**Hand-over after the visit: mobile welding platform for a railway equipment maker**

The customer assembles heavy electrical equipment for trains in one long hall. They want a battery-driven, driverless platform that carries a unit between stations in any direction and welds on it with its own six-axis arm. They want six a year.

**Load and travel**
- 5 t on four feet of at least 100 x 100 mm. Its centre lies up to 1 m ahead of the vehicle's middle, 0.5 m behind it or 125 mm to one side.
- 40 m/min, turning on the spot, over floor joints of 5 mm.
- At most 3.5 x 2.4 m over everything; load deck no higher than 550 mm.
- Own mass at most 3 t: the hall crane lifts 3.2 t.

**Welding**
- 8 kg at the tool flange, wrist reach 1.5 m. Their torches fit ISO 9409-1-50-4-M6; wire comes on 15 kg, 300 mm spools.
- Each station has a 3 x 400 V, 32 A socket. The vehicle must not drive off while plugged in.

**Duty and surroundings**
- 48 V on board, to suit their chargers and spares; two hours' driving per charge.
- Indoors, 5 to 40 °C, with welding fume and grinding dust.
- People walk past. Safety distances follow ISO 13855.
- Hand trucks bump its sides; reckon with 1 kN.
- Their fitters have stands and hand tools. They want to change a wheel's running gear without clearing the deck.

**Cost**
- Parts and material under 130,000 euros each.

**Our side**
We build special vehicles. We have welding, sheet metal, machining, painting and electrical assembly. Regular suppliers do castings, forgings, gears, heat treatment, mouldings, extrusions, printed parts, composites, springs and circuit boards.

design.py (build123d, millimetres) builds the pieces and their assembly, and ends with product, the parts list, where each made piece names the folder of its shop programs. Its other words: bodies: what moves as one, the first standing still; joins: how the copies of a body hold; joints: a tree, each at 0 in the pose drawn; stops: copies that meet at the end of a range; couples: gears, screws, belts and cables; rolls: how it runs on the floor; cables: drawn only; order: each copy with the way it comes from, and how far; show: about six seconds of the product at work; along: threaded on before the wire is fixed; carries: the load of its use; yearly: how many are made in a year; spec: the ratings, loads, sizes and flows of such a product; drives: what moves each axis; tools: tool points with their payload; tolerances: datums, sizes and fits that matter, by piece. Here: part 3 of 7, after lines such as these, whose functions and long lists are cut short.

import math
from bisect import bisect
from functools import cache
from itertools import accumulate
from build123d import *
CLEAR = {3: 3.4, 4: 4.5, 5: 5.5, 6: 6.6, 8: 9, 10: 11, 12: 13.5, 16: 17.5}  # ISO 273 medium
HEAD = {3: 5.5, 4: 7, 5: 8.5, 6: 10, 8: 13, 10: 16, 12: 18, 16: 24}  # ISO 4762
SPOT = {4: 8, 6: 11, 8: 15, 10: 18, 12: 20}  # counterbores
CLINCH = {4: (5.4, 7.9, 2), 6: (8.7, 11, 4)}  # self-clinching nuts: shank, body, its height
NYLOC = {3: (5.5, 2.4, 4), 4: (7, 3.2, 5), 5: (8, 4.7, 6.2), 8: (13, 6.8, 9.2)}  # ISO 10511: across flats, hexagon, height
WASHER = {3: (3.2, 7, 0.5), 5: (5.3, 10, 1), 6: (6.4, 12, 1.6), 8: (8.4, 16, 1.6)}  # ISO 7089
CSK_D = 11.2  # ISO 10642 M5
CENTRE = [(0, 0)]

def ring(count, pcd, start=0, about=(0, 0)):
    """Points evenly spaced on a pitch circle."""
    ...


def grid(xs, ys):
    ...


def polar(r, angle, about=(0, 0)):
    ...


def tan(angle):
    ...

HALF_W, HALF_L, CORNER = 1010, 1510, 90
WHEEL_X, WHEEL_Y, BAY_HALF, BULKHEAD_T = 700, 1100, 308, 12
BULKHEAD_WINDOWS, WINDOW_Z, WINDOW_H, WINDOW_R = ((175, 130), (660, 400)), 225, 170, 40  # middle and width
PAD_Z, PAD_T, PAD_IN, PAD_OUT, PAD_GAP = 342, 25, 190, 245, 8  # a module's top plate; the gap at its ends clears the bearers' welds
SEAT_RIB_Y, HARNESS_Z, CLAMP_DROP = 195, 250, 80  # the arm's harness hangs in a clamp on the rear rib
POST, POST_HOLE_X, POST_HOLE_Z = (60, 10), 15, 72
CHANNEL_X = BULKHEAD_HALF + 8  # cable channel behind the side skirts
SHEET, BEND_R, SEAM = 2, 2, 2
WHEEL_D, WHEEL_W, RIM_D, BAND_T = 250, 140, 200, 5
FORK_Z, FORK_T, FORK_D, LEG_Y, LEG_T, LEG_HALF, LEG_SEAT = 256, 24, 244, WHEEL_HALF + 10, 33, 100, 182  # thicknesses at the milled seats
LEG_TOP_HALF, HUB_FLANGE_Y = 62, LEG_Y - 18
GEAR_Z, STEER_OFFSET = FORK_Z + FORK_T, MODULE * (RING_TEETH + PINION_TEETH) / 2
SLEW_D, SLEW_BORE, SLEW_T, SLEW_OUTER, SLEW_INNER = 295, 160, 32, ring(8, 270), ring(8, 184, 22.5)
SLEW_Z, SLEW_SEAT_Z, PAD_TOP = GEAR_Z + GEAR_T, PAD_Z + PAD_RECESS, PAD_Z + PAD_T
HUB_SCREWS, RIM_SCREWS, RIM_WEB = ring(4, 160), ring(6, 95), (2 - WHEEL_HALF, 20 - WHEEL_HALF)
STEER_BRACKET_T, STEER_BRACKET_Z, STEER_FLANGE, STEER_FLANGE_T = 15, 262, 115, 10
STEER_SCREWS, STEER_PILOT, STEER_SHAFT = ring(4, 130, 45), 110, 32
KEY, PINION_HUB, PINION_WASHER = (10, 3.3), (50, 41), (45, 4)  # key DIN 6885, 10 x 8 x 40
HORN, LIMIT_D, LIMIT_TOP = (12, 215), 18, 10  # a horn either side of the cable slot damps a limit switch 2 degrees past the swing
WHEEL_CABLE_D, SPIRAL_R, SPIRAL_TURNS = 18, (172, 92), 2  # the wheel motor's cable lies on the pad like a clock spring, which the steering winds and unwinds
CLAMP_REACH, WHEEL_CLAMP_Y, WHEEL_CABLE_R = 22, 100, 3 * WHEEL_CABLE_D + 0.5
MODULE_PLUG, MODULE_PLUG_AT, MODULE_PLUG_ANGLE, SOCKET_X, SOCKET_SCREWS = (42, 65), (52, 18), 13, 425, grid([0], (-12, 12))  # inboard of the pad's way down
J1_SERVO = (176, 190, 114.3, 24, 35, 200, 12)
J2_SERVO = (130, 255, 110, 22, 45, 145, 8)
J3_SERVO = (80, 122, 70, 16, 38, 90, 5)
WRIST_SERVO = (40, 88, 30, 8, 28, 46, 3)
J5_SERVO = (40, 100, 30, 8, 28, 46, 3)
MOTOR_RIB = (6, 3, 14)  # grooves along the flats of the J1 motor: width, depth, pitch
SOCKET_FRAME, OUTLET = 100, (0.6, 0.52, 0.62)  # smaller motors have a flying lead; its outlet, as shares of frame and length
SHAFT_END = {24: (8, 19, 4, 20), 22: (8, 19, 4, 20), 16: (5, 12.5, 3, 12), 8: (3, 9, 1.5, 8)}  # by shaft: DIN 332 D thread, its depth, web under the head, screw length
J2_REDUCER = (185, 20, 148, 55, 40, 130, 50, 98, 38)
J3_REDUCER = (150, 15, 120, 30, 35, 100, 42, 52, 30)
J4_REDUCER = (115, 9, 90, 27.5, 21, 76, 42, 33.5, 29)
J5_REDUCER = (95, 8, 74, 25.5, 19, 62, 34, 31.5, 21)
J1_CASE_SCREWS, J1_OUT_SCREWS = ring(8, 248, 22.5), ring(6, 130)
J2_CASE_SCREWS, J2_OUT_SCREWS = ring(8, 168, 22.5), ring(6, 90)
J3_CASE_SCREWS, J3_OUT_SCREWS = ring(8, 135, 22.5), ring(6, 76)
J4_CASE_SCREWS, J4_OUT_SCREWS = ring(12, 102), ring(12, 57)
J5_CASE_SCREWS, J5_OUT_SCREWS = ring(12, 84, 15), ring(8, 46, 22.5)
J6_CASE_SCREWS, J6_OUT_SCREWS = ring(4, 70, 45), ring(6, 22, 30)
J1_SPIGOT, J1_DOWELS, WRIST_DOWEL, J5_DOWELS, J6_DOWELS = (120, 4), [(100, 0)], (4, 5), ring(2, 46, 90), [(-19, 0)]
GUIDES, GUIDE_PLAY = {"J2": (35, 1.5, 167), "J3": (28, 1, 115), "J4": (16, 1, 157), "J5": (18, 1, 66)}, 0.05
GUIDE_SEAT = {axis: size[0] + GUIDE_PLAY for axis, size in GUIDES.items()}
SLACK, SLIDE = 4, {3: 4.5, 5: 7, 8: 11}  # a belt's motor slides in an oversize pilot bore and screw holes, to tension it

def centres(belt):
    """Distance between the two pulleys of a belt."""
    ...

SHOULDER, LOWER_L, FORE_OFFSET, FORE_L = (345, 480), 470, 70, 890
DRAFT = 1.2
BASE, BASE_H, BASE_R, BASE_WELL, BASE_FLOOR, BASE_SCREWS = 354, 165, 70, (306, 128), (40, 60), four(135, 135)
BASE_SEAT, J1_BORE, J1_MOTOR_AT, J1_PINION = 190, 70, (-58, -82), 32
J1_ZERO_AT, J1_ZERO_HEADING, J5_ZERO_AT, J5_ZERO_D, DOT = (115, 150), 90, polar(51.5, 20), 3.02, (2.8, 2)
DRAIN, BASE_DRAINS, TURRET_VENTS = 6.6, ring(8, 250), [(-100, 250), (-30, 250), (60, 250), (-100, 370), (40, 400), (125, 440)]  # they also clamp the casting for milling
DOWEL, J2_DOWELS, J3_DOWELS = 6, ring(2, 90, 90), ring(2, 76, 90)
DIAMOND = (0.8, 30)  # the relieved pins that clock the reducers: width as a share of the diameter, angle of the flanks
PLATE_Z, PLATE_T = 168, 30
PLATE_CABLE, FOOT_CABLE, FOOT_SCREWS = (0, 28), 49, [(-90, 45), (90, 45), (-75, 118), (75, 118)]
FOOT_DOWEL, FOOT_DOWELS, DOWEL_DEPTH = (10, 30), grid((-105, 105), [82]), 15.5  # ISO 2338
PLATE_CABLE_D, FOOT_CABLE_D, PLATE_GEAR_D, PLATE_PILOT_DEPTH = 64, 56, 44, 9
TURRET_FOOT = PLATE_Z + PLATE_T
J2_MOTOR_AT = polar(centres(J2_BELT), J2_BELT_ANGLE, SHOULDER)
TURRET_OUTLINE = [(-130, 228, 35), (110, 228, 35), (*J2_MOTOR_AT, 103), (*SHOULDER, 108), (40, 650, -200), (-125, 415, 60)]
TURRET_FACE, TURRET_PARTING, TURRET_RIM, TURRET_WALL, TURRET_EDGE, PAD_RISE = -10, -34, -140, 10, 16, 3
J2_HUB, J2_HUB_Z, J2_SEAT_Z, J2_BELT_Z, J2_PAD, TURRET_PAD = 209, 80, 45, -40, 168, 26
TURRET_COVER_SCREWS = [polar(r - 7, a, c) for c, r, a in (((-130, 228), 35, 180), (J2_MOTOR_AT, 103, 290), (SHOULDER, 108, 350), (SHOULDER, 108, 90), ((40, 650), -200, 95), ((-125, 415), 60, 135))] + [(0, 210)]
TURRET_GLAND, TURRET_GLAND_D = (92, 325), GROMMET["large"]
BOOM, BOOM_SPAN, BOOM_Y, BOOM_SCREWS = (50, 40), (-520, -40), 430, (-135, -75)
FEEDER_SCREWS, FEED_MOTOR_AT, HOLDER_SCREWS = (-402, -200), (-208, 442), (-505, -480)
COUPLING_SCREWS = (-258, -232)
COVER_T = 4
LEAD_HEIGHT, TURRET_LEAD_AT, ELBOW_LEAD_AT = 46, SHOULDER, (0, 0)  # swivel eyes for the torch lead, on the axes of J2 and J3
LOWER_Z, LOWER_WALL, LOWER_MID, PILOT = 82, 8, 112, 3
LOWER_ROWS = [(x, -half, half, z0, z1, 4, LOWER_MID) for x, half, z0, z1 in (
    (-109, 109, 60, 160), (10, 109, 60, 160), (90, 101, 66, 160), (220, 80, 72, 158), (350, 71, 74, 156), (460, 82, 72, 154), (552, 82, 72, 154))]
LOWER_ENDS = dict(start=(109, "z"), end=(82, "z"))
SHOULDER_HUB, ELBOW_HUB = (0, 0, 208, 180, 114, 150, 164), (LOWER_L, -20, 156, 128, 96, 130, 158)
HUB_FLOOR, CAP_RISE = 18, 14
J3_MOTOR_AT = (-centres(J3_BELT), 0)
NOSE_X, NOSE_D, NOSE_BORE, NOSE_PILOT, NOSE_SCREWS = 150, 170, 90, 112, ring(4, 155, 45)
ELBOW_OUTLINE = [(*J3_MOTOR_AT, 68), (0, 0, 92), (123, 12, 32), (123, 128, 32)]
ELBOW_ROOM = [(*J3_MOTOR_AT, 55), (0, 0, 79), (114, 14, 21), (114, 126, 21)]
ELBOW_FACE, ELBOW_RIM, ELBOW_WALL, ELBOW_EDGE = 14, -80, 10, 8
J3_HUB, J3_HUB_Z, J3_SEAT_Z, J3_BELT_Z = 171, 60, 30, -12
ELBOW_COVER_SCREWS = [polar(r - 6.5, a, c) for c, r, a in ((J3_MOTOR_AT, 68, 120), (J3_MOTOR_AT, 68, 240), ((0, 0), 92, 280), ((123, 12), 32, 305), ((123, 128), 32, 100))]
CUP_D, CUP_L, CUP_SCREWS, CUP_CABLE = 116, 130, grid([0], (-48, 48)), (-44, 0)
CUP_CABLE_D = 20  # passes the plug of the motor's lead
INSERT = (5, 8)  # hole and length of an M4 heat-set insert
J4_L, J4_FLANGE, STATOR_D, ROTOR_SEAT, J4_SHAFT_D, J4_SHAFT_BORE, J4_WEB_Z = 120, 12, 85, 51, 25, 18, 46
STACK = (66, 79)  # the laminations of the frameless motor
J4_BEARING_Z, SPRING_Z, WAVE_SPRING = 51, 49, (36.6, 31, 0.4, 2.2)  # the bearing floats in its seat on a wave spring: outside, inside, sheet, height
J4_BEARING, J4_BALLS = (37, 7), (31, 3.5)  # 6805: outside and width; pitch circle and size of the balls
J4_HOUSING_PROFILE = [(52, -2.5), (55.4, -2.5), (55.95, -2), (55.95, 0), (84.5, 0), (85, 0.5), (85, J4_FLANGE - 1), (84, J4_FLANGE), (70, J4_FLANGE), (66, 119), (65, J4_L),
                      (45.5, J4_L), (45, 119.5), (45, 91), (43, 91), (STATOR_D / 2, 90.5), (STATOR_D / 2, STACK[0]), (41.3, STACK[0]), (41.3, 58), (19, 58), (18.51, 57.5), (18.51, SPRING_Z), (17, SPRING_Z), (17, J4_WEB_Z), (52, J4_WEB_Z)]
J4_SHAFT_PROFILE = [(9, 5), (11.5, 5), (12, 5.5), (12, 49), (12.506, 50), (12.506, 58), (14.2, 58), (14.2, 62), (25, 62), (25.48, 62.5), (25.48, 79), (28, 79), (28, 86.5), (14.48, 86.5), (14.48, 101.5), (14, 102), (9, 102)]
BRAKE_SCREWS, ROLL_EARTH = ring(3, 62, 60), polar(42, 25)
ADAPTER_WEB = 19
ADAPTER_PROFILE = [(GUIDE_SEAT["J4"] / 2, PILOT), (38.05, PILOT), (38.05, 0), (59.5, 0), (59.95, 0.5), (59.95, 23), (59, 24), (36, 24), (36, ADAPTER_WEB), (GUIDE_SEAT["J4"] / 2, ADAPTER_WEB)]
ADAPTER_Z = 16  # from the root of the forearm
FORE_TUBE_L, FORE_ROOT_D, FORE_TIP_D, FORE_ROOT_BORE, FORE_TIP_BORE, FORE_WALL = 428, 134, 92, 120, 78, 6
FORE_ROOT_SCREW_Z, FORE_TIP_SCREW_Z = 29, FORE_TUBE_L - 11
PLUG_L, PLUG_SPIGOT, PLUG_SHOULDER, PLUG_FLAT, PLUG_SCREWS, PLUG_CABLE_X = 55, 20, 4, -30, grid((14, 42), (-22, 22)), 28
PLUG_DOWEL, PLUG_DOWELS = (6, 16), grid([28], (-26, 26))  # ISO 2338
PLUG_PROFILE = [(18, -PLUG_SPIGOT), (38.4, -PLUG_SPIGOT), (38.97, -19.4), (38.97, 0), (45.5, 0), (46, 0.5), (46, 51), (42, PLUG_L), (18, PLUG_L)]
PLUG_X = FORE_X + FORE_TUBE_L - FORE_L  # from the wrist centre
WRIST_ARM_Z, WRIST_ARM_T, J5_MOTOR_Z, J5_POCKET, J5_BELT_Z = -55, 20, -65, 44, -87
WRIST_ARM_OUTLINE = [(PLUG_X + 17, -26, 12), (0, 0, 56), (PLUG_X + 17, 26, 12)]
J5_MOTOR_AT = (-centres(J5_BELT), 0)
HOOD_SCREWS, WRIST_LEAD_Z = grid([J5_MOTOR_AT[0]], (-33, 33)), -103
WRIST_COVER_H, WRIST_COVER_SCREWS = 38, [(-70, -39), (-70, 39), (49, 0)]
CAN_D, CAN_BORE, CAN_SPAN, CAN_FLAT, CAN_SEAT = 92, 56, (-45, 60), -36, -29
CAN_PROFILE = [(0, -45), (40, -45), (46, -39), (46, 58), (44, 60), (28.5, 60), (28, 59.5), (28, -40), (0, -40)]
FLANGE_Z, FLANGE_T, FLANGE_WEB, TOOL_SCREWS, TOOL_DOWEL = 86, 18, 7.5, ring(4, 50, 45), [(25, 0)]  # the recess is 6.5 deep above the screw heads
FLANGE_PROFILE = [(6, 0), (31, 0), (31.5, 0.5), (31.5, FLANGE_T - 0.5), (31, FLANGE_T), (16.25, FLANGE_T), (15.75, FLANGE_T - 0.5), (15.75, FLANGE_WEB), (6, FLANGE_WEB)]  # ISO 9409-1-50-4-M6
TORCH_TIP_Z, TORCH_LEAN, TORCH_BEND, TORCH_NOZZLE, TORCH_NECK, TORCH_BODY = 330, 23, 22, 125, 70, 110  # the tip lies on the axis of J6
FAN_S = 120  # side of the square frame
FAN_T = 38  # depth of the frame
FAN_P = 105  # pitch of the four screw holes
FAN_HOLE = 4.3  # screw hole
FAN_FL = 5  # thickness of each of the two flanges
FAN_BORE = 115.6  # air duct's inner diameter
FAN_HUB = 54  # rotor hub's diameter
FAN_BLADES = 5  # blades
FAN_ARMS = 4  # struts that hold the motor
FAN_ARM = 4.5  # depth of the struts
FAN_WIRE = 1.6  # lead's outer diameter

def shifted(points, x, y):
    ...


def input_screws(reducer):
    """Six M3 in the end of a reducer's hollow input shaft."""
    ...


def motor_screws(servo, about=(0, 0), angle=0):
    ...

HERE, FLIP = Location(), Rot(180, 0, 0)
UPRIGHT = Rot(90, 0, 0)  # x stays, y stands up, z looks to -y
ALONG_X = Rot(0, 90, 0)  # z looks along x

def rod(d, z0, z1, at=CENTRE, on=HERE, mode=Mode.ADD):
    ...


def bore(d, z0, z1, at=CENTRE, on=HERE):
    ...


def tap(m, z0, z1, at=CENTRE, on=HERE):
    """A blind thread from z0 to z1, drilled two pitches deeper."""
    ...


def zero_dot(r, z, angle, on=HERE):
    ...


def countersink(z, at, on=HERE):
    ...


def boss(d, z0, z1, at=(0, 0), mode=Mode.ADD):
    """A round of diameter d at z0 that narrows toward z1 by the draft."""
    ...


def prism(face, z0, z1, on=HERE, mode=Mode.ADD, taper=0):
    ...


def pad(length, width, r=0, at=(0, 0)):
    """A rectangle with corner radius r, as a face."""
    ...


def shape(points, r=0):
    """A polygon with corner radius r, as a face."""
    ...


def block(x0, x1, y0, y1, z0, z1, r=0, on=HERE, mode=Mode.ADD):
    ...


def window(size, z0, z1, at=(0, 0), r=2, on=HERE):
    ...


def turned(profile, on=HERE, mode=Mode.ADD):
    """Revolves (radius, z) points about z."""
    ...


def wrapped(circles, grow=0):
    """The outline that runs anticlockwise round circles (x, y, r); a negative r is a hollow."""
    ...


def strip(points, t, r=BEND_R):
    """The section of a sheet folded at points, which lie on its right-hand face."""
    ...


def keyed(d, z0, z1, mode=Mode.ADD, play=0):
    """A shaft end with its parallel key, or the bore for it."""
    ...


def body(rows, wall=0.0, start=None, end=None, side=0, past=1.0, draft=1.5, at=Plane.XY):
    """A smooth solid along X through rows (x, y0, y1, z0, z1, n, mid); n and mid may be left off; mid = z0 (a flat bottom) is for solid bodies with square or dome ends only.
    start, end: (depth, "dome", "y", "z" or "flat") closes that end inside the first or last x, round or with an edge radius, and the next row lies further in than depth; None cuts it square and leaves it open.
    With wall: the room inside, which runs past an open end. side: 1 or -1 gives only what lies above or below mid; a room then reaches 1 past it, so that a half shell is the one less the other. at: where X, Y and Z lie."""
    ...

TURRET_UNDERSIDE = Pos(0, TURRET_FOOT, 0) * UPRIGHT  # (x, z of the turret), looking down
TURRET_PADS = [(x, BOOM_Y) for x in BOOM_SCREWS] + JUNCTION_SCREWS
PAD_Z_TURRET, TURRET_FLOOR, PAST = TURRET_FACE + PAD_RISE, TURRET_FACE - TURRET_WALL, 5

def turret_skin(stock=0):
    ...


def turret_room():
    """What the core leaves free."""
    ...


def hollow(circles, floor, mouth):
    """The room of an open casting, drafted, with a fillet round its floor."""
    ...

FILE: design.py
def make_turret():
    floor = TURRET_FLOOR
    with BuildPart() as part:
        add(turret_skin())
        add(turret_room(), mode=Mode.SUBTRACT)
        bore(DRAIN, floor, TURRET_FACE, TURRET_VENTS)
        block(-200, 250, 150, TURRET_FOOT, -200, 0, mode=Mode.SUBTRACT)
        bore(J2_REDUCER[0] + 2, J2_SEAT_Z, J2_HUB_Z, [SHOULDER])
        bore(J2_REDUCER[2], J2_SEAT_Z - 23, J2_SEAT_Z, [SHOULDER])
        tap(8, J2_SEAT_Z, J2_SEAT_Z - 17, shifted(J2_CASE_SCREWS, *SHOULDER))
        bore(J2_SERVO[2] + SLACK, floor, PAD_Z_TURRET, [J2_MOTOR_AT])
        bore(SLIDE[8], floor, PAD_Z_TURRET, motor_screws(J2_SERVO, J2_MOTOR_AT))
        bore(8, floor, PAD_Z_TURRET, TURRET_PADS)
        bore(TURRET_GLAND_D, floor, TURRET_FACE, [TURRET_GLAND])
        tap(5, TURRET_RIM, TURRET_RIM + 12, TURRET_COVER_SCREWS)
        tap(10, 0, -18.5, mirrored_y(FOOT_SCREWS), TURRET_UNDERSIDE)
        bore(FOOT_DOWEL[0] + 0.02, 0, -DOWEL_DEPTH, mirrored_y(FOOT_DOWELS), TURRET_UNDERSIDE)
        bore(FOOT_CABLE_D, 0, -30, [(0, -FOOT_CABLE)], TURRET_UNDERSIDE)
        zero_dot(J2_HUB / 2 - 2, J2_HUB_Z - 6, 0, Pos(*SHOULDER))
    return part.part


def mirrored_y(points):
    return [(x, -y) for x, y in points]


def make_turret_cover():
    with BuildPart() as part:
        prism(wrapped(TURRET_OUTLINE, -2), -COVER_T, 0)
        block(-200, 250, 150, TURRET_FOOT + 2, -COVER_T, 0, mode=Mode.SUBTRACT)
        bore(CLEAR[5], -COVER_T, 0, TURRET_COVER_SCREWS)
        bore(CLINCH[6][0], -COVER_T, 0, [TURRET_LEAD_AT])
    return part.part


def make_spool_boom():
    with BuildPart() as part:
        block(*BOOM_SPAN, -BOOM[0] / 2, BOOM[0] / 2, -BOOM[1] / 2, BOOM[1] / 2)
        bore(CLEAR[8], -BOOM[1], BOOM[1], grid(BOOM_SCREWS, [0]))
        tap(6, -BOOM[1] / 2, 14 - BOOM[1] / 2, grid(COUPLING_SCREWS, [0]))
        tap(6, BOOM[0] / 2, BOOM[0] / 2 - 14, grid(FEEDER_SCREWS + HOLDER_SCREWS, [0]), Rot(-90, 0, 0))
    return part.part


@cache
def lower_arm_skin(stock=0):
    with BuildPart() as part:
        add(body(LOWER_ROWS, **LOWER_ENDS))
        for x, face, d, _, _, cap, seat in (SHOULDER_HUB, ELBOW_HUB):
            boss(d, LOWER_MID, face - stock, (x, 0))
            boss(cap + 4, LOWER_MID, SHOULDER_HUB[6] + stock if stock else seat, (x, 0))
    return part.part


@cache
def lower_arm_room(print_to=0):
    """What the core leaves free; print_to carries the two openings on as core prints."""
    with BuildPart() as part:
        add(body(LOWER_ROWS, LOWER_WALL, **LOWER_ENDS))
        for x, face, _, room, opening, _, seat in (SHOULDER_HUB, ELBOW_HUB):
            boss(room, LOWER_MID - 6, face + HUB_FLOOR + PILOT, (x, 0), Mode.ADD)
            rod(opening, LOWER_MID, seat + 1, [(x, 0)])
            if print_to:
                boss(opening, seat, print_to, (x, 0))
    return part.part


def cap_screws(hub):
    return ring(3, (hub[4] + hub[5]) / 2, 30)


def make_lower_arm():
    with BuildPart() as part:
        add(lower_arm_skin())
        add(lower_arm_room(), mode=Mode.SUBTRACT)
        for axis, hub, reducer, m, screws, dowels, zero in (("J2", SHOULDER_HUB, J2_REDUCER, 10, J2_OUT_SCREWS, J2_DOWELS, -90), ("J3", ELBOW_HUB, J3_REDUCER, 8, J3_OUT_SCREWS, J3_DOWELS, 0)):
            x, face, seat = hub[0], hub[1], hub[6]
            floor = face + PILOT + HUB_FLOOR
            bore(reducer[5], face, face + PILOT, [(x, 0)])
            bore(GUIDE_SEAT[axis], face, floor, [(x, 0)])
            zero_dot(hub[2] / 2 - 2.5, face + 8, zero, Pos(x, 0))
            bore(CLEAR[m], face, floor, shifted(screws, x, 0))
            bore(DOWEL + 0.02, face, floor, shifted(dowels, x, 0))
            bore(SPOT[m], floor - 2, floor, shifted(screws, x, 0))
            tap(4, seat, seat - 8, shifted(cap_screws(hub), x, 0))
    return part.part


def joint_cap(hub):
    r, wall = hub[5] / 2, 3
    with BuildPart() as part:
        for rim, mode in ((r, Mode.ADD), (hub[4] / 2, Mode.SUBTRACT)):
            lift = 0 if mode == Mode.ADD else wall
            edge = 5 if mode == Mode.ADD else 4
            dome = Wire([Edge.make_line((0, 0), (rim, 0)), Edge.make_line((rim, 0), (rim, edge)),
                         Edge.make_tangent_arc((0, CAP_RISE - lift), (1, 0), (rim, edge)), Edge.make_line((0, CAP_RISE - lift), (0, 0))])
            revolve(UPRIGHT * Face(dome), Axis.Z, mode=mode)
        bore(CLEAR[4], 0, CAP_RISE, cap_screws(hub))
        bore(SPOT[4] + 0.5, 4, CAP_RISE, cap_screws(hub))
    return part.part


def make_shoulder_cap():
    return joint_cap(SHOULDER_HUB)


def make_elbow_cap():
    return joint_cap(ELBOW_HUB)


NOSE = Pos(NOSE_X, FORE_OFFSET, 0) * ALONG_X
PAD_Z_ELBOW, ELBOW_FLOOR = ELBOW_FACE + PAD_RISE, ELBOW_FACE - ELBOW_WALL


def elbow_skin(stock=0):
    with BuildPart() as part:
        prism(wrapped(ELBOW_OUTLINE), 0, ELBOW_FACE, taper=DRAFT)
        fillet(part.faces().sort_by(Axis.Z)[-1].edges(), ELBOW_EDGE)
        prism(wrapped(ELBOW_OUTLINE), 0, ELBOW_RIM - stock, taper=DRAFT)
        with BuildPart(mode=Mode.PRIVATE) as nose:
            turned([(0, -100), (44, -96), (NOSE_D / 2, -16), (NOSE_D / 2, 2.5), (0, 4.5)], NOSE)
            split(bisect_by=Plane.XY)
        add(nose.part)
        boss(J3_HUB, 0, J3_HUB_Z + stock)
        boss(CUP_D + 2, ELBOW_FLOOR, PAD_Z_ELBOW + stock, J3_MOTOR_AT)
    return part.part


def elbow_room():
    """What the core leaves free."""
    with BuildPart() as part:
        add(hollow(ELBOW_ROOM, ELBOW_FLOOR, ELBOW_RIM - PAST))
        turned([(0, -66), (46, -64), (66, -24), (62, -18), (0, -16)], NOSE)
        boss(J3_REDUCER[0] - 4, J3_HUB_Z + PAST, J3_SEAT_Z + 3)
        boss(J3_REDUCER[2] - 6, J3_SEAT_Z + 4, ELBOW_FLOOR - 1)
        boss(J3_SERVO[2] - 6, ELBOW_FLOOR - 1, PAD_Z_ELBOW + PAST, J3_MOTOR_AT)
    return part.part


def make_elbow_housing():
    floor = ELBOW_FLOOR
    with BuildPart() as part:
        add(elbow_skin())
        add(elbow_room(), mode=Mode.SUBTRACT)
        block(-100, 100, -100, 100, 0, 20, on=NOSE, mode=Mode.SUBTRACT)
        bore(NOSE_PILOT, -PILOT, 0, on=NOSE)
        bore(NOSE_BORE, -22, 0, on=NOSE)
        tap(8, 0, -15, NOSE_SCREWS, NOSE)
        bore(J3_REDUCER[0] + 2, J3_SEAT_Z, J3_HUB_Z)
        bore(J3_REDUCER[2], floor, J3_SEAT_Z)
        tap(6, J3_SEAT_Z, J3_SEAT_Z - 14, J3_CASE_SCREWS)
        bore(J3_SERVO[2] + SLACK, floor, PAD_Z_ELBOW, [J3_MOTOR_AT])
        bore(SLIDE[5], floor, PAD_Z_ELBOW, motor_screws(J3_SERVO, J3_MOTOR_AT))
        bore(CLEAR[4], floor, PAD_Z_ELBOW, shifted(CUP_SCREWS, *J3_MOTOR_AT))
        bore(CUP_CABLE_D, floor - 4, PAD_Z_ELBOW, shifted([CUP_CABLE], *J3_MOTOR_AT))
        zero_dot(J3_HUB / 2 - 1, J3_HUB_Z - 6, 90)
        tap(4, ELBOW_RIM, ELBOW_RIM + 11, ELBOW_COVER_SCREWS)
    return part.part


def make_elbow_cover():
    with BuildPart() as part:
        prism(wrapped(ELBOW_OUTLINE, -1.5), -COVER_T, 0)
        block(NOSE_X - 1, 200, -100, 200, -COVER_T, 0, mode=Mode.SUBTRACT)
        bore(CLEAR[4], -COVER_T, 0, ELBOW_COVER_SCREWS)
        bore(CLINCH[6][0], -COVER_T, 0, [ELBOW_LEAD_AT])
    return part.part


def make_motor_cup():
    with BuildPart() as part:
        rod(CUP_D, 0, CUP_L)
        fillet(part.edges().sort_by(Axis.Z)[-1], 16)
        with BuildPart(mode=Mode.SUBTRACT) as room:
            rod(CUP_D - 6, 0, CUP_L - 3)
            fillet(room.edges().sort_by(Axis.Z)[-1], 13)
        for _, y in CUP_SCREWS:
            block(-6, 6, math.copysign(42, y), math.copysign(56, y), 0, 20, 2)
        bore(INSERT[0], 0, 14, CUP_SCREWS)
    return part.part


def make_roll_housing():
    with BuildPart() as part:
        turned(J4_HOUSING_PROFILE)
        bore(CLEAR[8], 0, J4_FLANGE, NOSE_SCREWS)
        tap(4, J4_L, J4_L - 11, J4_CASE_SCREWS)
        tap(4, J4_WEB_Z, J4_WEB_Z + 8, BRAKE_SCREWS + [ROLL_EARTH])
        bore(6.6, J4_WEB_Z, J4_WEB_Z + 12, [(37.5, 0)])  # motor leads
        zero_dot(FORE_ROOT_D / 2 - 1, J4_L - 6, 0)
    return part.part


def make_roll_shaft():
    with BuildPart() as part:
        turned(J4_SHAFT_PROFILE)
        bore(CLEAR[3], 62, 86.5, input_screws(J4_REDUCER))
    return part.part


def radial(z, count=6):
    return [Rot(0, 0, 30 + 360 * k / count) * Pos(0, 0, z) * ALONG_X for k in range(count)]


def make_forearm_adapter():
    with BuildPart() as part:
        turned(ADAPTER_PROFILE)
        bore(CLEAR[4], 0, ADAPTER_WEB, J4_OUT_SCREWS)
        for on in radial(FORE_ROOT_SCREW_Z - ADAPTER_Z):
            tap(5, FORE_ROOT_BORE / 2, FORE_ROOT_BORE / 2 - 13, on=on)
    return part.part


# screw height, outside, socket and its depth
FORE_ENDS = ((FORE_ROOT_SCREW_Z, FORE_ROOT_D, FORE_ROOT_BORE, ADAPTER_Z + 24), (FORE_TIP_SCREW_Z, FORE_TIP_D, FORE_TIP_BORE, 22))
FORE_OUTSIDE = [(FORE_ROOT_D / 2, 0), (FORE_ROOT_D / 2, 44), (FORE_TIP_D / 2, FORE_TUBE_L - 26), (FORE_TIP_D / 2, FORE_TUBE_L)]
FORE_INSIDE = [(FORE_TIP_BORE / 2, FORE_TUBE_L), (FORE_TIP_BORE / 2, FORE_TUBE_L - 22), (FORE_TIP_BORE / 2 - 2, FORE_TUBE_L - 22), (FORE_TIP_BORE / 2 - 2, FORE_TUBE_L - 28),
               (FORE_TIP_D / 2 - FORE_WALL + 1, FORE_TUBE_L - 45), (FORE_ROOT_D / 2 - FORE_WALL - 1, 62), (FORE_ROOT_BORE / 2 - 2, 48), (FORE_ROOT_BORE / 2 - 2, ADAPTER_Z + 24),
               (FORE_ROOT_BORE / 2, ADAPTER_Z + 24), (FORE_ROOT_BORE / 2, 0)]


def make_forearm():
    with BuildPart() as part:
        turned(FORE_OUTSIDE + FORE_INSIDE)
        for z, outside, inside, _ in FORE_ENDS:
            for on in radial(z):
                bore(CLEAR[5], inside / 2 - 2, outside / 2, on=on)
                countersink(outside / 2, CENTRE, on)
        zero_dot(FORE_ROOT_D / 2, 6, 0)
    return part.part


PLUG_SIDE = ALONG_X.inverse()  # the forearm's x, y and z, seen from a turned piece on its axis


def make_wrist_plug():
    with BuildPart() as part:
        turned(PLUG_PROFILE)
        block(PLUG_SHOULDER, PLUG_L, -50, 50, -50, PLUG_FLAT, on=PLUG_SIDE, mode=Mode.SUBTRACT)
        tap(6, PLUG_FLAT, PLUG_FLAT + 12, PLUG_SCREWS, PLUG_SIDE)
        bore(PLUG_DOWEL[0] + 0.02, PLUG_FLAT, PLUG_FLAT + PLUG_DOWEL[1] / 2 + 0.5, PLUG_DOWELS, PLUG_SIDE)
        bore(16.5, PLUG_FLAT, 0, [(PLUG_CABLE_X, 0)], PLUG_SIDE)
        for on in radial(FORE_TIP_SCREW_Z - FORE_TUBE_L):
            tap(5, FORE_TIP_BORE / 2, FORE_TIP_BORE / 2 - 13, on=on)
    return part.part


WRIST_BACK = WRIST_ARM_Z - WRIST_ARM_T

def make_wrist_arm():
    with BuildPart() as part:
        prism(wrapped(WRIST_ARM_OUTLINE), WRIST_BACK, PLUG_FLAT)
        block(PLUG_X + PLUG_L, 60, -60, 60, WRIST_ARM_Z, 0, mode=Mode.SUBTRACT)
        bore(J5_REDUCER[2], WRIST_BACK, WRIST_ARM_Z)
        tap(3, WRIST_ARM_Z, WRIST_ARM_Z - 9, J5_CASE_SCREWS)
        tap(4, WRIST_ARM_Z, WRIST_ARM_Z - 10, HOOD_SCREWS)
        tap(4, WRIST_BACK, WRIST_BACK + 10, WRIST_COVER_SCREWS)
        window((J5_POCKET, J5_POCKET), J5_MOTOR_Z, WRIST_ARM_Z, J5_MOTOR_AT, 6)
        bore(J5_SERVO[2] + SLACK, WRIST_BACK, J5_MOTOR_Z, [J5_MOTOR_AT])
        bore(SLIDE[3], WRIST_BACK, J5_MOTOR_Z, motor_screws(J5_SERVO, J5_MOTOR_AT))
        bore(CLEAR[6], WRIST_BACK, PLUG_FLAT, shifted(PLUG_SCREWS, PLUG_X, 0))
        bore(SPOT[6], WRIST_BACK, WRIST_BACK + 10, shifted(PLUG_SCREWS, PLUG_X, 0))
        bore(16.5, WRIST_BACK, PLUG_FLAT, [(PLUG_X + PLUG_CABLE_X, 0)])
        bore(PLUG_DOWEL[0] + 0.02, PLUG_FLAT - PLUG_DOWEL[1] / 2 - 0.5, PLUG_FLAT, shifted(PLUG_DOWELS, PLUG_X, 0))
        bore(J5_ZERO_D, WRIST_BACK, WRIST_ARM_Z, [J5_ZERO_AT])
    return part.part


def make_wrist_cover():
    with BuildPart() as part:
        for grow, depth, edge, mode in ((0, WRIST_COVER_H, 10, Mode.ADD), (-2.5, WRIST_COVER_H - 2.5, 7.5, Mode.SUBTRACT)):
            with BuildPart(mode=mode) as shell:
                prism(wrapped(WRIST_ARM_OUTLINE, grow), 0, -depth)
                fillet(shell.faces().sort_by(Axis.Z)[0].edges(), edge)
                if mode == Mode.SUBTRACT:
                    bore(19, 0, -depth, WRIST_COVER_SCREWS)  # bosses that run into wall and roof
        bore(CLEAR[4], 0, -4, WRIST_COVER_SCREWS)
        bore(SPOT[4] + 0.5, -4, -WRIST_COVER_H, WRIST_COVER_SCREWS)
    return part.part


def make_wrist_hood():
    """Over the J5 motor; open toward the plug, where the leads come from."""
    rear, front, half, top, wall = PLUG_X + PLUG_L + 0.5, J5_MOTOR_AT[0] + 24.5, 26, J5_SERVO[1] - 4, 2.5
    with BuildPart() as part:
        for inset, mode in ((0, Mode.ADD), (wall, Mode.SUBTRACT)):
            with BuildPart(mode=mode) as shell:
                block(rear - 20, front - inset, inset - half, half - inset, 0, top - inset, 6 - inset)
                fillet(shell.faces().sort_by(Axis.Z)[-1].edges(), 5 - inset)
        block(rear - 30, rear, -half, half, 0, top, mode=Mode.SUBTRACT)
        for x, y in HOOD_SCREWS:
            block(x - 8, x + 8, math.copysign(half - 2, y), y + math.copysign(6, y), 0, 4, 1.5)
        bore(CLEAR[4], 0, 4, HOOD_SCREWS)
    return part.part


def make_wrist_can():
    with BuildPart() as part:
        turned(CAN_PROFILE)
        block(-60, 70, -50, 50, -50, CAN_FLAT, on=PLUG_SIDE, mode=Mode.SUBTRACT)
        bore(CLEAR[4], CAN_FLAT, 0, J5_OUT_SCREWS, PLUG_SIDE)
        bore(SPOT[4] + 0.5, CAN_SEAT, CAN_D, J5_OUT_SCREWS, PLUG_SIDE)
        bore(GUIDE_SEAT["J5"], CAN_FLAT, 0, on=PLUG_SIDE)
        bore(WRIST_DOWEL[0] + 0.02, CAN_FLAT, CAN_FLAT + WRIST_DOWEL[1] + 1.5, J5_DOWELS, PLUG_SIDE)
        bore(J5_ZERO_D, CAN_FLAT, CAN_FLAT + 5, [J5_ZERO_AT], PLUG_SIDE)
        tap(4, CAN_SPAN[1], CAN_SPAN[1] - 11, J6_CASE_SCREWS)
    return part.part


def make_tool_flange():
    with BuildPart() as part:
        turned(FLANGE_PROFILE)
        bore(CLEAR[4], 0, FLANGE_WEB, J6_OUT_SCREWS)
        bore(WRIST_DOWEL[0] + 0.02, 0, WRIST_DOWEL[1] + 1.5, J6_DOWELS)
        bore(6, 0, FLANGE_T, TOOL_SCREWS)
        bore(DOWEL + 0.02, 0, FLANGE_T, TOOL_DOWEL)  # 6 H7
        zero_dot(FLANGE_PROFILE[2][0], 4, 90)
    return part.part


def guide_tube(axis):
    d, wall, length = GUIDES[axis]
    return make_ring(d, d - 2 * wall, -length, 0)


def make_j2_guide_tube():
    return guide_tube("J2")


def make_j3_guide_tube():
    return guide_tube("J3")


def make_j4_guide_tube():
    return guide_tube("J4")


def make_j5_guide_tube():
    return guide_tube("J5")


# ================================================================ bought parts

def hex_socket(m, top):
    with BuildSketch() as sketch:
        RegularPolygon(0.38 * m, 6, major_radius=False)
    prism(sketch.face(), top, top - 0.4 * m, mode=Mode.SUBTRACT)


def make_cap_screw(m, length):
    r = HEAD[m] / 2
    with BuildPart() as part:
        turned([(0, -length), (m / 2 - 0.4, -length), (m / 2, 0.4 - length), (m / 2, 0), (r, 0), (r, 0.9 * m), (r - 0.1 * m, m), (0, m)])
        hex_socket(m, m)
    return part.part


def make_button_screw(m, length):
    r = {4: 3.8, 5: 4.75, 6: 5.25}[m]
    with BuildPart() as part:
        turned([(0, -length), (m / 2, -length), (m / 2, 0), (r, 0), (r, 0.08 * m), (0.8 * r, 0.35 * m), (0.5 * r, 0.55 * m), (0, 0.55 * m)])
        hex_socket(0.8 * m, 0.55 * m)
    return part.part


def make_sunk_screw(m, length):
    with BuildPart() as part:
        turned([(0, -length), (m / 2, -length), (m / 2, (m - CSK_D) / 2), (CSK_D / 2, 0), (0, 0)])
        hex_socket(0.8 * m, 0)
    return part.part


def make_clinch_nut(m):
    shank, body_, height = CLINCH[m]
    with BuildPart() as part:
        turned([(m / 2, -0.9), (shank / 2, -0.9), (shank / 2, 0), (body_ / 2, 0), (body_ / 2, height), (m / 2, height)])
    return part.part


def make_nyloc_nut(m):
    across, hexagon, height = NYLOC[m]
    with BuildPart() as part:
        prism(shape(ring(6, across / math.cos(math.radians(30)))), 0, hexagon)
        rod(0.94 * across, hexagon, height)
        bore(m, 0, height)
    return part.part


def make_hex_nut(m):
    across, height, _ = NYLOC[m]
    with BuildPart() as part:
        prism(shape(ring(6, across / math.cos(math.radians(30)))), 0, height)
        bore(m, 0, height)
    return part.part


def make_tie_rod(m, length):
    with BuildPart() as part:
        rod(m, -length, 0)
    return part.part


def make_washer(m):
    return make_ring(WASHER[m][1], WASHER[m][0], 0, WASHER[m][2])


def make_dowel(d, length):
    r = d / 2
    with BuildPart() as part:
        turned([(0, 0), (r - 1, 0), (r, 1), (r, length - 1), (r - 1, length), (0, length)])
    return part.part


def make_tube_bush(axis):
    r, wall = GUIDES[axis][0] / 2, GUIDES[axis][1]
    seat, inside = r - wall + 0.03, r - wall - 0.8
    with BuildPart() as part:
        turned([(inside, -6), (seat - 0.3, -6), (seat, -5), (seat, 0), (r, 0), (r, 1), (inside + 0.8, 1), (inside, 0.2)])
    return part.part


def bearing_ring(outer, inner, play, mode):
    with BuildPart() as part:
        add(make_ring(outer, inner, 0, J4_BEARING[1]))
        with Locations((0, 0, J4_BEARING[1] / 2)):
            Torus(J4_BALLS[0] / 2, J4_BALLS[1] / 2 + play, mode=mode)
    return part.part


def make_roll_bearing_outer_ring():
    return bearing_ring(J4_BEARING[0], 29.4, 0, Mode.ADD)


def make_roll_bearing_inner_ring():
    return bearing_ring(28.8, J4_SHAFT_D, 0.03, Mode.SUBTRACT)


def make_wave_spring():
    outer, inner, t, height = WAVE_SPRING
    wave = (height - t) / 2
    rims = [Edge.make_spline([(*polar(d / 2, a), wave + wave * math.cos(math.radians(3 * a))) for a in range(0, 360, 10)], periodic=True) for d in (inner, outer)]
    with BuildPart() as part:
        extrude(Face.make_surface_from_curves(*rims), amount=t, dir=(0, 0, 1))
    return part.part


def make_earth_stud():
    with BuildPart() as part:
        rod(14, 0, 2)
        rod(6, 2, 16)
        rod(12, 2, 4)  # ring lug
        prism(shape(ring(6, 11.5)), 4, 9)
    return part.part


def octagon(across):
    return shape(ring(8, across / math.cos(math.radians(22.5)), 22.5))


def servo_section(servo):
    across, (width, depth, pitch) = servo[0] - 2, MOTOR_RIB
    with BuildSketch() as sketch:
        add(octagon(across))
        if servo is J1_SERVO:
            with PolarLocations(across / 2, 8):
                with GridLocations(0, pitch, 1, 4):
                    Rectangle(2 * depth, width, mode=Mode.SUBTRACT)
    return sketch.face()


def servo_flange(servo):
    return round(servo[0] / 10) + 1


def make_servo_stator(servo):
    frame, length, pilot, shaft, _, _, m = servo
    with BuildPart() as part:
        prism(pad(frame, frame, frame / 12), -servo_flange(servo), 0)
        prism(servo_section(servo), -0.62 * length, -servo_flange(servo))
        rod(pilot - 0.04, 0, frame / 25 + 1)
        if frame < SOCKET_FRAME:
            block(-OUTLET[0] * frame, -0.4 * frame, -0.1 * frame, 0.1 * frame, -OUTLET[2] * length, -OUTLET[1] * length, frame / 40)
        bore(frame / 2, -0.62 * length, -0.12 * length)
        bore(shaft + 1, -length, frame)
        bore(CLEAR[m], -servo_flange(servo), 0, motor_screws(servo))
    return part.part


def make_servo_rotor(servo):
    frame, length, _, shaft, reach, _, _ = servo
    with BuildPart() as part:
        rod(shaft, -0.94 * length, 0.35 * reach)
        keyed(shaft, 0.35 * reach, reach)
        rod(frame / 2 - 1, -0.6 * length, -0.14 * length)  # magnets
        rod(0.6 * frame, -0.74 * length, -0.71 * length)  # brake disc
        rod(0.45 * frame, -0.94 * length, -0.92 * length)  # code disc
        bore(SHAFT_END[shaft][0], reach - SHAFT_END[shaft][1], reach)
    return part.part


def make_servo_brake(servo):
    frame, length, _, shaft = servo[:4]
    with BuildPart() as part:
        prism(servo_section(servo), -0.84 * length, -0.62 * length)
        if frame >= SOCKET_FRAME:
            block(-0.6 * frame, -0.4 * frame, -0.19 * frame, 0.19 * frame, -0.83 * length, -0.63 * length, frame / 40)  # plug socket
        bore(0.6 * frame + 1, -0.75 * length, -0.7 * length)
        bore(shaft + 1, -length, 0)
    return part.part


def make_servo_encoder(servo):
    frame, length = servo[:2]
    with BuildPart() as part:
        rod(0.84 * frame, -length, -0.84 * length)
        chamfer(part.edges().sort_by(Axis.Z)[0], frame / 25)
        bore(0.45 * frame + 2, -0.96 * length, -0.84 * length)
    return part.part


def make_reducer_case(size, m, screws):
    flange, t, barrel, depth, height, output, shaft = (v / 2 if k in (0, 2, 5, 6) else v for k, v in enumerate(size[:7]))
    with BuildPart() as part:
        turned([(shaft + 0.5, -depth), (barrel - 0.6, -depth), (barrel - 0.02, 0.6 - depth), (barrel - 0.02, 0), (flange, 0), (flange, t), (barrel, t),
                (barrel, height - 6), (output + 0.5, height - 6), (output + 0.5, -depth / 2), (shaft + 0.5, -depth / 2)])
        bore(CLEAR[m], 0, t, screws)
    return part.part


def diamond_pins(d, z0, z1, at):
    """Relieved toward the axis and away from it: they clock a link that a pilot or a round pin locates."""
    half = DIAMOND[0] * d / 2
    tip = half / tan(DIAMOND[1])
    with BuildSketch() as sketch:
        Circle(d / 2)
        add(shape([(half, 0), (0, tip), (-half, 0), (0, -tip)]), mode=Mode.INTERSECT)
    for x, y in at:
        prism(sketch.face(), z0, z1, Pos(x, y) * Rot(0, 0, math.degrees(math.atan2(y, x))))


def make_reducer_output(size, m, screws, dowels=(), dowel=(DOWEL, 10), round_pin=()):
    depth, height, output, shaft, _, hollow_ = size[3:]
    with BuildPart() as part:
        rod(output - 0.04, 0.5 - depth / 2, height)
        chamfer(part.edges().sort_by(Axis.Z)[-1], 0.5)
        bore(shaft + 1, -depth, height - 5)
        bore(hollow_, 0, height)
        bore(m, height, height - 2.5 * m, screws)
        if dowels:
            diamond_pins(dowel[0], height, height + dowel[1], dowels)
        if round_pin:
            rod(dowel[0], height, height + dowel[1], round_pin)
    return part.part


def make_reducer_input(size):
    depth, height, _, shaft, end, hollow_ = size[3:]
    with BuildPart() as part:
        rod(shaft, -end, height - 5.5)
        bore(hollow_, -end, height)
        bore(3, -end, 7 - end, input_screws(size))
    return part.part


def make_j1_reducer_case():
    spigot, top = J1_SPIGOT[0] / 2 - 0.01, PLATE_Z + J1_SPIGOT[1]
    with BuildPart() as part:
        turned([(90.5, 72), (115, 72), (115, 148), (133, 148), (133, PLATE_Z), (spigot, PLATE_Z), (spigot, top - 0.6), (spigot - 0.6, top), (spigot - 8, top),
                (spigot - 8, PLATE_Z), (J1_BORE / 2 + 3, PLATE_Z), (J1_BORE / 2, PLATE_Z - 3), (J1_BORE / 2, 140.5), (90.5, 140.5)])
        diamond_pins(DOWEL, PLATE_Z, PLATE_Z + 10, J1_DOWELS)
        bore(J1_PINION + 2, 150, PLATE_Z, [J1_MOTOR_AT])
        bore(CLEAR[8], 148, PLATE_Z, J1_CASE_SCREWS)
    return part.part


def make_j1_reducer_shaft():
    with BuildPart() as part:
        rod(180, BASE_FLOOR[1], 140)
        rod(J1_BORE - 0.04, BASE_FLOOR[1] - 6, BASE_FLOOR[1])
        bore(J1_BORE - 10, 0, 140)
        bore(12, BASE_FLOOR[1], BASE_FLOOR[1] + 28, J1_OUT_SCREWS)
    return part.part


def shaft_socket(servo):
    """A keyed bore that bottoms on the end of the motor shaft, and the seat of the screw that draws it on."""
    shaft, reach = servo[3:5]
    m, _, web, _ = SHAFT_END[shaft]
    keyed(shaft + 0.02, 0, reach, Mode.SUBTRACT, 0.02)
    bore(CLEAR[m], reach, reach + web)
    bore(HEAD[m] + 1, reach + web, 2 * reach)


def make_input_gear(d, servo, end):
    with BuildPart() as part:
        rod(d, 0.4 * servo[4], end)
        shaft_socket(servo)
    return part.part


def pulley_r(belt, teeth):
    return belt[0] * teeth / (2 * math.pi) - 0.115 * belt[0]


def toothed(belt, teeth, z, flanged):
    r, half = pulley_r(belt, teeth), belt[1] / 2 + 0.2
    rod(2 * r, z - half, z + half)
    bore(0.55 * belt[0], z - half, z + half, ring(teeth, 2 * r - 0.2 * belt[0]))
    for side in (-1, 1) * flanged:
        rod(2 * r + belt[0], z + side * half, z + side * (half + 0.8))


def make_reducer_pulley(belt, reducer, z):
    """Without flanges, so that the belt slides on; screwed to the end of the input shaft."""
    shaft, end, hollow_ = reducer[6:]
    with BuildPart() as part:
        toothed(belt, belt[3], z, False)
        rod(shaft + 7, z, -end - 3)
        bore(shaft + 0.03, -end, 0)
        bore(shaft + 1, -end - 3, -end - 20)
        bore(hollow_, -end - 3, -end)
        bore(CLEAR[3], -end - 3, -end, input_screws(reducer))
    return part.part


def make_motor_pulley(belt, servo, z):
    with BuildPart() as part:
        toothed(belt, belt[2], z, True)
        rod(servo[3] + 10, z, servo[4] + SHAFT_END[servo[3]][2])
        shaft_socket(servo)
    return part.part


def make_belt(belt):
    wheels = [(0, 0, pulley_r(belt, belt[3])), (centres(belt), 0, pulley_r(belt, belt[2]))]
    with BuildPart() as part:
        prism(wrapped(wheels, 0.34 * belt[0]) - wrapped(wheels), -belt[1] / 2, belt[1] / 2)
    return part.part


def make_ring(outer, inner, z0, z1):
    with BuildPart() as part:
        rod(outer, z0, z1)
        bore(inner, z0, z1)
    return part.part


def make_roll_stator():
    with BuildPart() as part:
        rod(STATOR_D - 0.05, *STACK)
        rod(STATOR_D - 4.4, STACK[0] - 5.5, STACK[1] + 5.5)
        bore(63, 0, J4_L)
    return part.part


def make_roll_brake():
    with BuildPart() as part:
        rod(70, 18, J4_WEB_Z)
        bore(31, 18, J4_WEB_Z)
        bore(53, 37.5, 41.5)
        bore(CLEAR[4], 18, J4_WEB_Z, BRAKE_SCREWS)
    return part.part


def make_roll_brake_disc():
    with BuildPart() as part:
        rod(30, 30, 45)
        rod(52, 38, 41)
        bore(24.06, 30, 45)
    return part.part


def make_tool_reducer_case():
    face = CAN_SPAN[1]
    with BuildPart() as part:
        turned([(7, face - 9), (CAN_BORE / 2 - 0.02, face - 9), (CAN_BORE / 2 - 0.02, face), (40, face), (40, face + 8), (30, face + 8), (30, FLANGE_Z - 2), (25.5, FLANGE_Z - 2), (25.5, face + 8), (7, face + 8)])
        bore(WRIST_SERVO[2], face - 9, face - 5)
        bore(3, face - 9, face - 1, motor_screws(WRIST_SERVO))
        bore(CLEAR[4], face, face + 8, J6_CASE_SCREWS)
        zero_dot(30, FLANGE_Z - 6, 90)
    return part.part


def make_tool_reducer_output():
    with BuildPart() as part:
        rod(50, CAN_SPAN[1] + 8.5, FLANGE_Z)
        rod(11.96, FLANGE_Z, FLANGE_Z + 4)
        rod(WRIST_DOWEL[0], FLANGE_Z, FLANGE_Z + WRIST_DOWEL[1], J6_DOWELS)
        bore(14, CAN_SPAN[1], FLANGE_Z - 2)
        bore(4, FLANGE_Z, FLANGE_Z - 10, J6_OUT_SCREWS)
    return part.part


TORCH_KNEE = Pos(0, 0, TORCH_TIP_Z) * Rot(0, -TORCH_LEAN - TORCH_BEND, 0) * Pos(0, 0, -TORCH_NOZZLE)
TORCH = TORCH_KNEE * Rot(0, TORCH_BEND, 0) * Pos(0, 0, -TORCH_NECK)  # the front of its body, which the lead enters from behind


def make_torch_mount():
    with BuildPart() as part:
        rod(63, 0, 8)
        rod(31.48, -5.5, 0)
        rod(DOWEL, -6, 0, TOOL_DOWEL)
        rod(36, 8, 90)
        rod(24, -145, 0, on=TORCH * Pos(0, 0, -TORCH_BODY / 2) * ALONG_X)
        rod(40, -TORCH_BODY, 0, on=TORCH)
        bore(CLEAR[6], 0, 8, TOOL_SCREWS)
    return part.part


def make_torch_neck():
    with BuildPart() as part:
        rod(18, 0, TORCH_NECK, on=TORCH)
        with Locations(TORCH_KNEE):
            Sphere(9.5)
        turned([(0, 0), (9, 0), (9, 60), (12, 60), (12, 105), (9, TORCH_NOZZLE), (0, TORCH_NOZZLE)], TORCH_KNEE)
    return part.part


def make_slewing_outer_ring():
    with BuildPart() as part:
        add(make_ring(SLEW_D - 0.04, 228.5, SLEW_SEAT_Z - SLEW_T, SLEW_SEAT_Z))
        bore(10, SLEW_SEAT_Z - SLEW_T, SLEW_SEAT_Z, SLEW_OUTER)
    return part.part


def make_slewing_inner_ring():
    with BuildPart() as part:
        rod(227.5, SLEW_Z, SLEW_Z + SLEW_T)
        bore(SLEW_BORE, SLEW_Z, SLEW_Z + SLEW_T)
        bore(CLEAR[10], SLEW_Z, SLEW_Z + SLEW_T, SLEW_INNER)
        bore(SPOT[10], SLEW_Z + 21, SLEW_Z + SLEW_T, SLEW_INNER)
    return part.part


def make_hub_reducer_case():
    with BuildPart() as part:
        turned([(55.5, RIM_WEB[1] + 10), (73, RIM_WEB[1] + 10), (73, HUB_FLANGE_Y), (90, HUB_FLANGE_Y), (90, LEG_Y), (54.98, LEG_Y), (54.98, LEG_Y + 5.4), (54.4, LEG_Y + 6), (21.5, LEG_Y + 6), (21.5, 9), (55.5, 9)])
        bore(12, HUB_FLANGE_Y, LEG_Y, HUB_SCREWS)
    return part.part


def make_hub_reducer_output():
    with BuildPart() as part:
        turned([(0, -36), (24.98, -36), (24.98, RIM_WEB[1]), (65, RIM_WEB[1]), (65, RIM_WEB[1] + 9.5), (55, RIM_WEB[1] + 9.5), (55, 8.5), (21, 8.5), (21, 24), (17.5, 24), (17.5, 9.5), (0, 9.5)])
        bore(12, RIM_WEB[1], RIM_WEB[1] + 26, RIM_SCREWS)
    return part.part


def make_tyre():
    with BuildPart() as part:
        add(make_ring(WHEEL_D, RIM_D + 2 * BAND_T, -WHEEL_W / 2, WHEEL_W / 2))
        fillet(part.edges().filter_by(GeomType.CIRCLE).sort_by(SortBy.RADIUS)[-2:], 8)
    return part.part


def make_steering_gearhead():
    top = STEER_BRACKET_Z
    with BuildPart() as part:
        prism(pad(STEER_FLANGE, STEER_FLANGE, 14), top - STEER_FLANGE_T, top)
        rod(STEER_PILOT - 0.03, top, top + 8)
        rod(STEER_FLANGE - 3, top - 55, top - STEER_FLANGE_T)
        rod(90, top - 88, top - 55)
        bore(STEER_SHAFT + 1, top - 40, top + 8)
        bore(STEER_SHAFT + 11, top - 30.2, top - 19.8)
        bore(CLEAR[8], top - STEER_FLANGE_T, top, STEER_SCREWS)
    return part.part


def make_steering_servo():
    top = STEER_BRACKET_Z - 88
    with BuildPart() as part:
        prism(octagon(80), top - 88, top)
        rod(66, top - 112, top - 88)
        block(-15, 15, -52, -38, top - 80, top - 50, 2)
    return part.part


def make_steering_shaft():
    end = GEAR_Z + PINION_HUB[1] - 1
    with BuildPart() as part:
        rod(STEER_SHAFT - 0.02, STEER_BRACKET_Z - 39, end)
        rod(STEER_SHAFT + 10, STEER_BRACKET_Z - 30, STEER_BRACKET_Z - 20)
        rod(STEER_SHAFT + 10, STEER_BRACKET_Z + 8.5, GEAR_Z - 1)
        block(0, STEER_SHAFT / 2 + 3, 0.01 - KEY[0] / 2, KEY[0] / 2 - 0.01, GEAR_Z, end)
        bore(12, end - 28, end)
    return part.part


def make_wheel_cable_clamp():
    r = WHEEL_CABLE_D / 2
    with BuildPart() as part:
        block(-CLAMP_REACH, 8, -7.5, 7.5, 0, 2)
        rod(WHEEL_CABLE_D + 2, -7.5, 7.5, [(-CLAMP_REACH, r + 1)], UPRIGHT)
        bore(WHEEL_CABLE_D, -7.5, 7.5, [(-CLAMP_REACH, r + 1)], UPRIGHT)
        bore(CLEAR[6], 0, 2)
    return part.part


MODULE_PLUG_AXIS = Pos(MODULE_PLUG_AT[0], 0, MODULE_PLUG_AT[1]) * Rot(0, -MODULE_PLUG_ANGLE, 0)


def make_module_plug():
    """On its bracket, which lies on the bulkhead beside the window: x outboard, z into the wheel bay."""
    d, length = MODULE_PLUG
    x, _, z = (MODULE_PLUG_AXIS * Pos(5 - d / 2, 0, length / 2)).position
    with BuildPart() as part:
        block(-12, 16, -20, 20, 0, 3, 4)
        prism(strip([(10, 0), (x, 0), (x, z)], 3), -10, 10, UPRIGHT)
        rod(d - 6, 0, length, on=MODULE_PLUG_AXIS)
        rod(d, length / 2 - 10, length / 2 + 10, on=MODULE_PLUG_AXIS)  # coupling nut
        bore(CLEAR[6], 0, 3, SOCKET_SCREWS)
    return part.part


def make_limit_switch():
    with BuildPart() as part:
        rod(LIMIT_D, GEAR_Z + 3 - PAD_Z, PAD_T + LIMIT_TOP)
        prism(shape(ring(6, 27)), -5, 0)
    return part.part


def make_lock_nut():
    with BuildPart() as part:
        prism(shape(ring(6, 27)), -5, 0)
        bore(LIMIT_D, -5, 0)
    return part.part


def snap_cup(cut, depth):
    """The part of a snap-in fitting behind the sheet, with a barb on each short wall."""
    length, width = cut[0] - 0.4, cut[1] - 0.4
    prism(pad(length, width, 2), -depth, 0)
    for side in (HERE, Rot(0, 0, 180)):
        prism(shape([(length / 2 - 1, -SHEET), (length / 2 + 0.7, -SHEET), (length / 2 - 0.2, -SHEET - 5), (length / 2 - 1, -SHEET - 5)]), -8, 8, side * UPRIGHT)


def make_grommet(hole, length):  # its slit diaphragm, which grips the cables, is left out
    with BuildPart() as part:
        r = hole / 2
        turned([(r - 2, -length), (r - 0.6, -length), (r + 0.3, 1.5 - length), (r + 0.3, 0), (r + 3, 0), (r + 3, 1), (r + 2, 2), (r - 1.5, 2), (r - 2, 1.5)])
    return part.part


def make_window_guard(width):
    with BuildPart() as part:
        prism(pad(width + 0.6, WINDOW_H + 0.6, WINDOW_R + 0.3), -BULKHEAD_T, 0)
        prism(pad(width + 6, WINDOW_H + 6, WINDOW_R + 3), 0, 2)
        window((width - 6, WINDOW_H - 6), -BULKHEAD_T, 2, r=WINDOW_R - 3)
    return part.part


def make_harness_clamp():
    with BuildPart() as part:
        block(-10, 10, 18 - CLAMP_DROP, 12, 0, 3, 2)
        rod(43, 0, 20, [(0, -CLAMP_DROP)])
        bore(33, 0, 20, [(0, -CLAMP_DROP)])
        bore(CLEAR[6], 0, 3)
    return part.part


def make_cable_clip():
    eye = HALF_W - SHEET - POST[1] - CHANNEL_X
    with BuildPart() as part:
        prism(pad(20, 20, 3), 0, 2)
        block(-9, 9, -4, 4, 2, eye + 10.5, 1)
        window((13, 16), -5, 5, (0, eye), 3, UPRIGHT)
    return part.part


def make_fan_frame():
    with BuildPart() as frame:
        with BuildSketch(Plane.XY, Plane.XY.offset(FAN_T - FAN_FL)):
            RectangleRounded(FAN_S, FAN_S, (FAN_S - FAN_P) * 0.42)
        extrude(amount=FAN_FL)
        with Locations((0, 0, FAN_T / 2)):
            Cylinder(FAN_S / 2 - 0.2, FAN_T)
            Cylinder(FAN_BORE / 2, FAN_T, mode=Mode.SUBTRACT)
        with Locations((0, 0, FAN_ARM / 2)):
            Cylinder(FAN_HUB / 2, FAN_ARM)  # motor's base, with the circuit board inside
        reach = (FAN_BORE + 1 - FAN_HUB) / 2 + 1
        for k in range(FAN_ARMS):
            with Locations(Location((0, 0, 0), (0, 0, 360 / FAN_ARMS * k - 90)) * Location((FAN_HUB / 2 - 1 + reach / 2, 0, FAN_ARM / 2))):
                Box(reach, 2 * FAN_WIRE + 1.4, FAN_ARM)
        with Locations(*[(x, y, FAN_T / 2) for x in (-FAN_P / 2, FAN_P / 2) for y in (-FAN_P / 2, FAN_P / 2)]):
            Cylinder(FAN_HOLE / 2, FAN_T, mode=Mode.SUBTRACT)
        with Locations((0, -FAN_HUB / 2 + 1 - FAN_S / 2, FAN_WIRE / 2)):
            Box(2 * FAN_WIRE + 0.1, FAN_S, FAN_WIRE + 0.1, mode=Mode.SUBTRACT)  # the leads' channel, out through the flange
    return frame.part


def make_fan_rotor():
    low, high = FAN_ARM + 0.4, FAN_T - 0.5
    tall, tip = high - low - 0.8, FAN_BORE / 2 - 0.012 * FAN_S - 0.1
    with BuildPart() as blade:
        for r, lean in ((FAN_HUB / 2 - 0.6, 48), (tip + 2, 28)):
            c, s = math.cos(math.radians(lean)), math.sin(math.radians(lean))
            half = tall / s / 2 * 0.94
            with BuildSketch(Plane((r, 0, (low + high) / 2), (0, c, s), (1, 0, 0))):
                with BuildLine():
                    ThreePointArc((-half, 0), (0, half * 0.14 + 0.5 + FAN_S / 150), (half, 0))
                    ThreePointArc((half, 0), (0, half * 0.14), (-half, 0))
                make_face()
        loft()
        with Locations((0, 0, (low + high) / 2)):
            Cylinder(tip, high - low, mode=Mode.INTERSECT)
    with BuildPart() as rotor:
        with Locations((0, 0, (low + high) / 2)):
            Cylinder(FAN_HUB / 2, high - low)
        fillet(rotor.edges().group_by(Axis.Z)[-1], FAN_HUB * 0.04)
        for k in range(FAN_BLADES):
            add(blade.part.rotate(Axis.Z, 360 / FAN_BLADES * k))
    return rotor.part
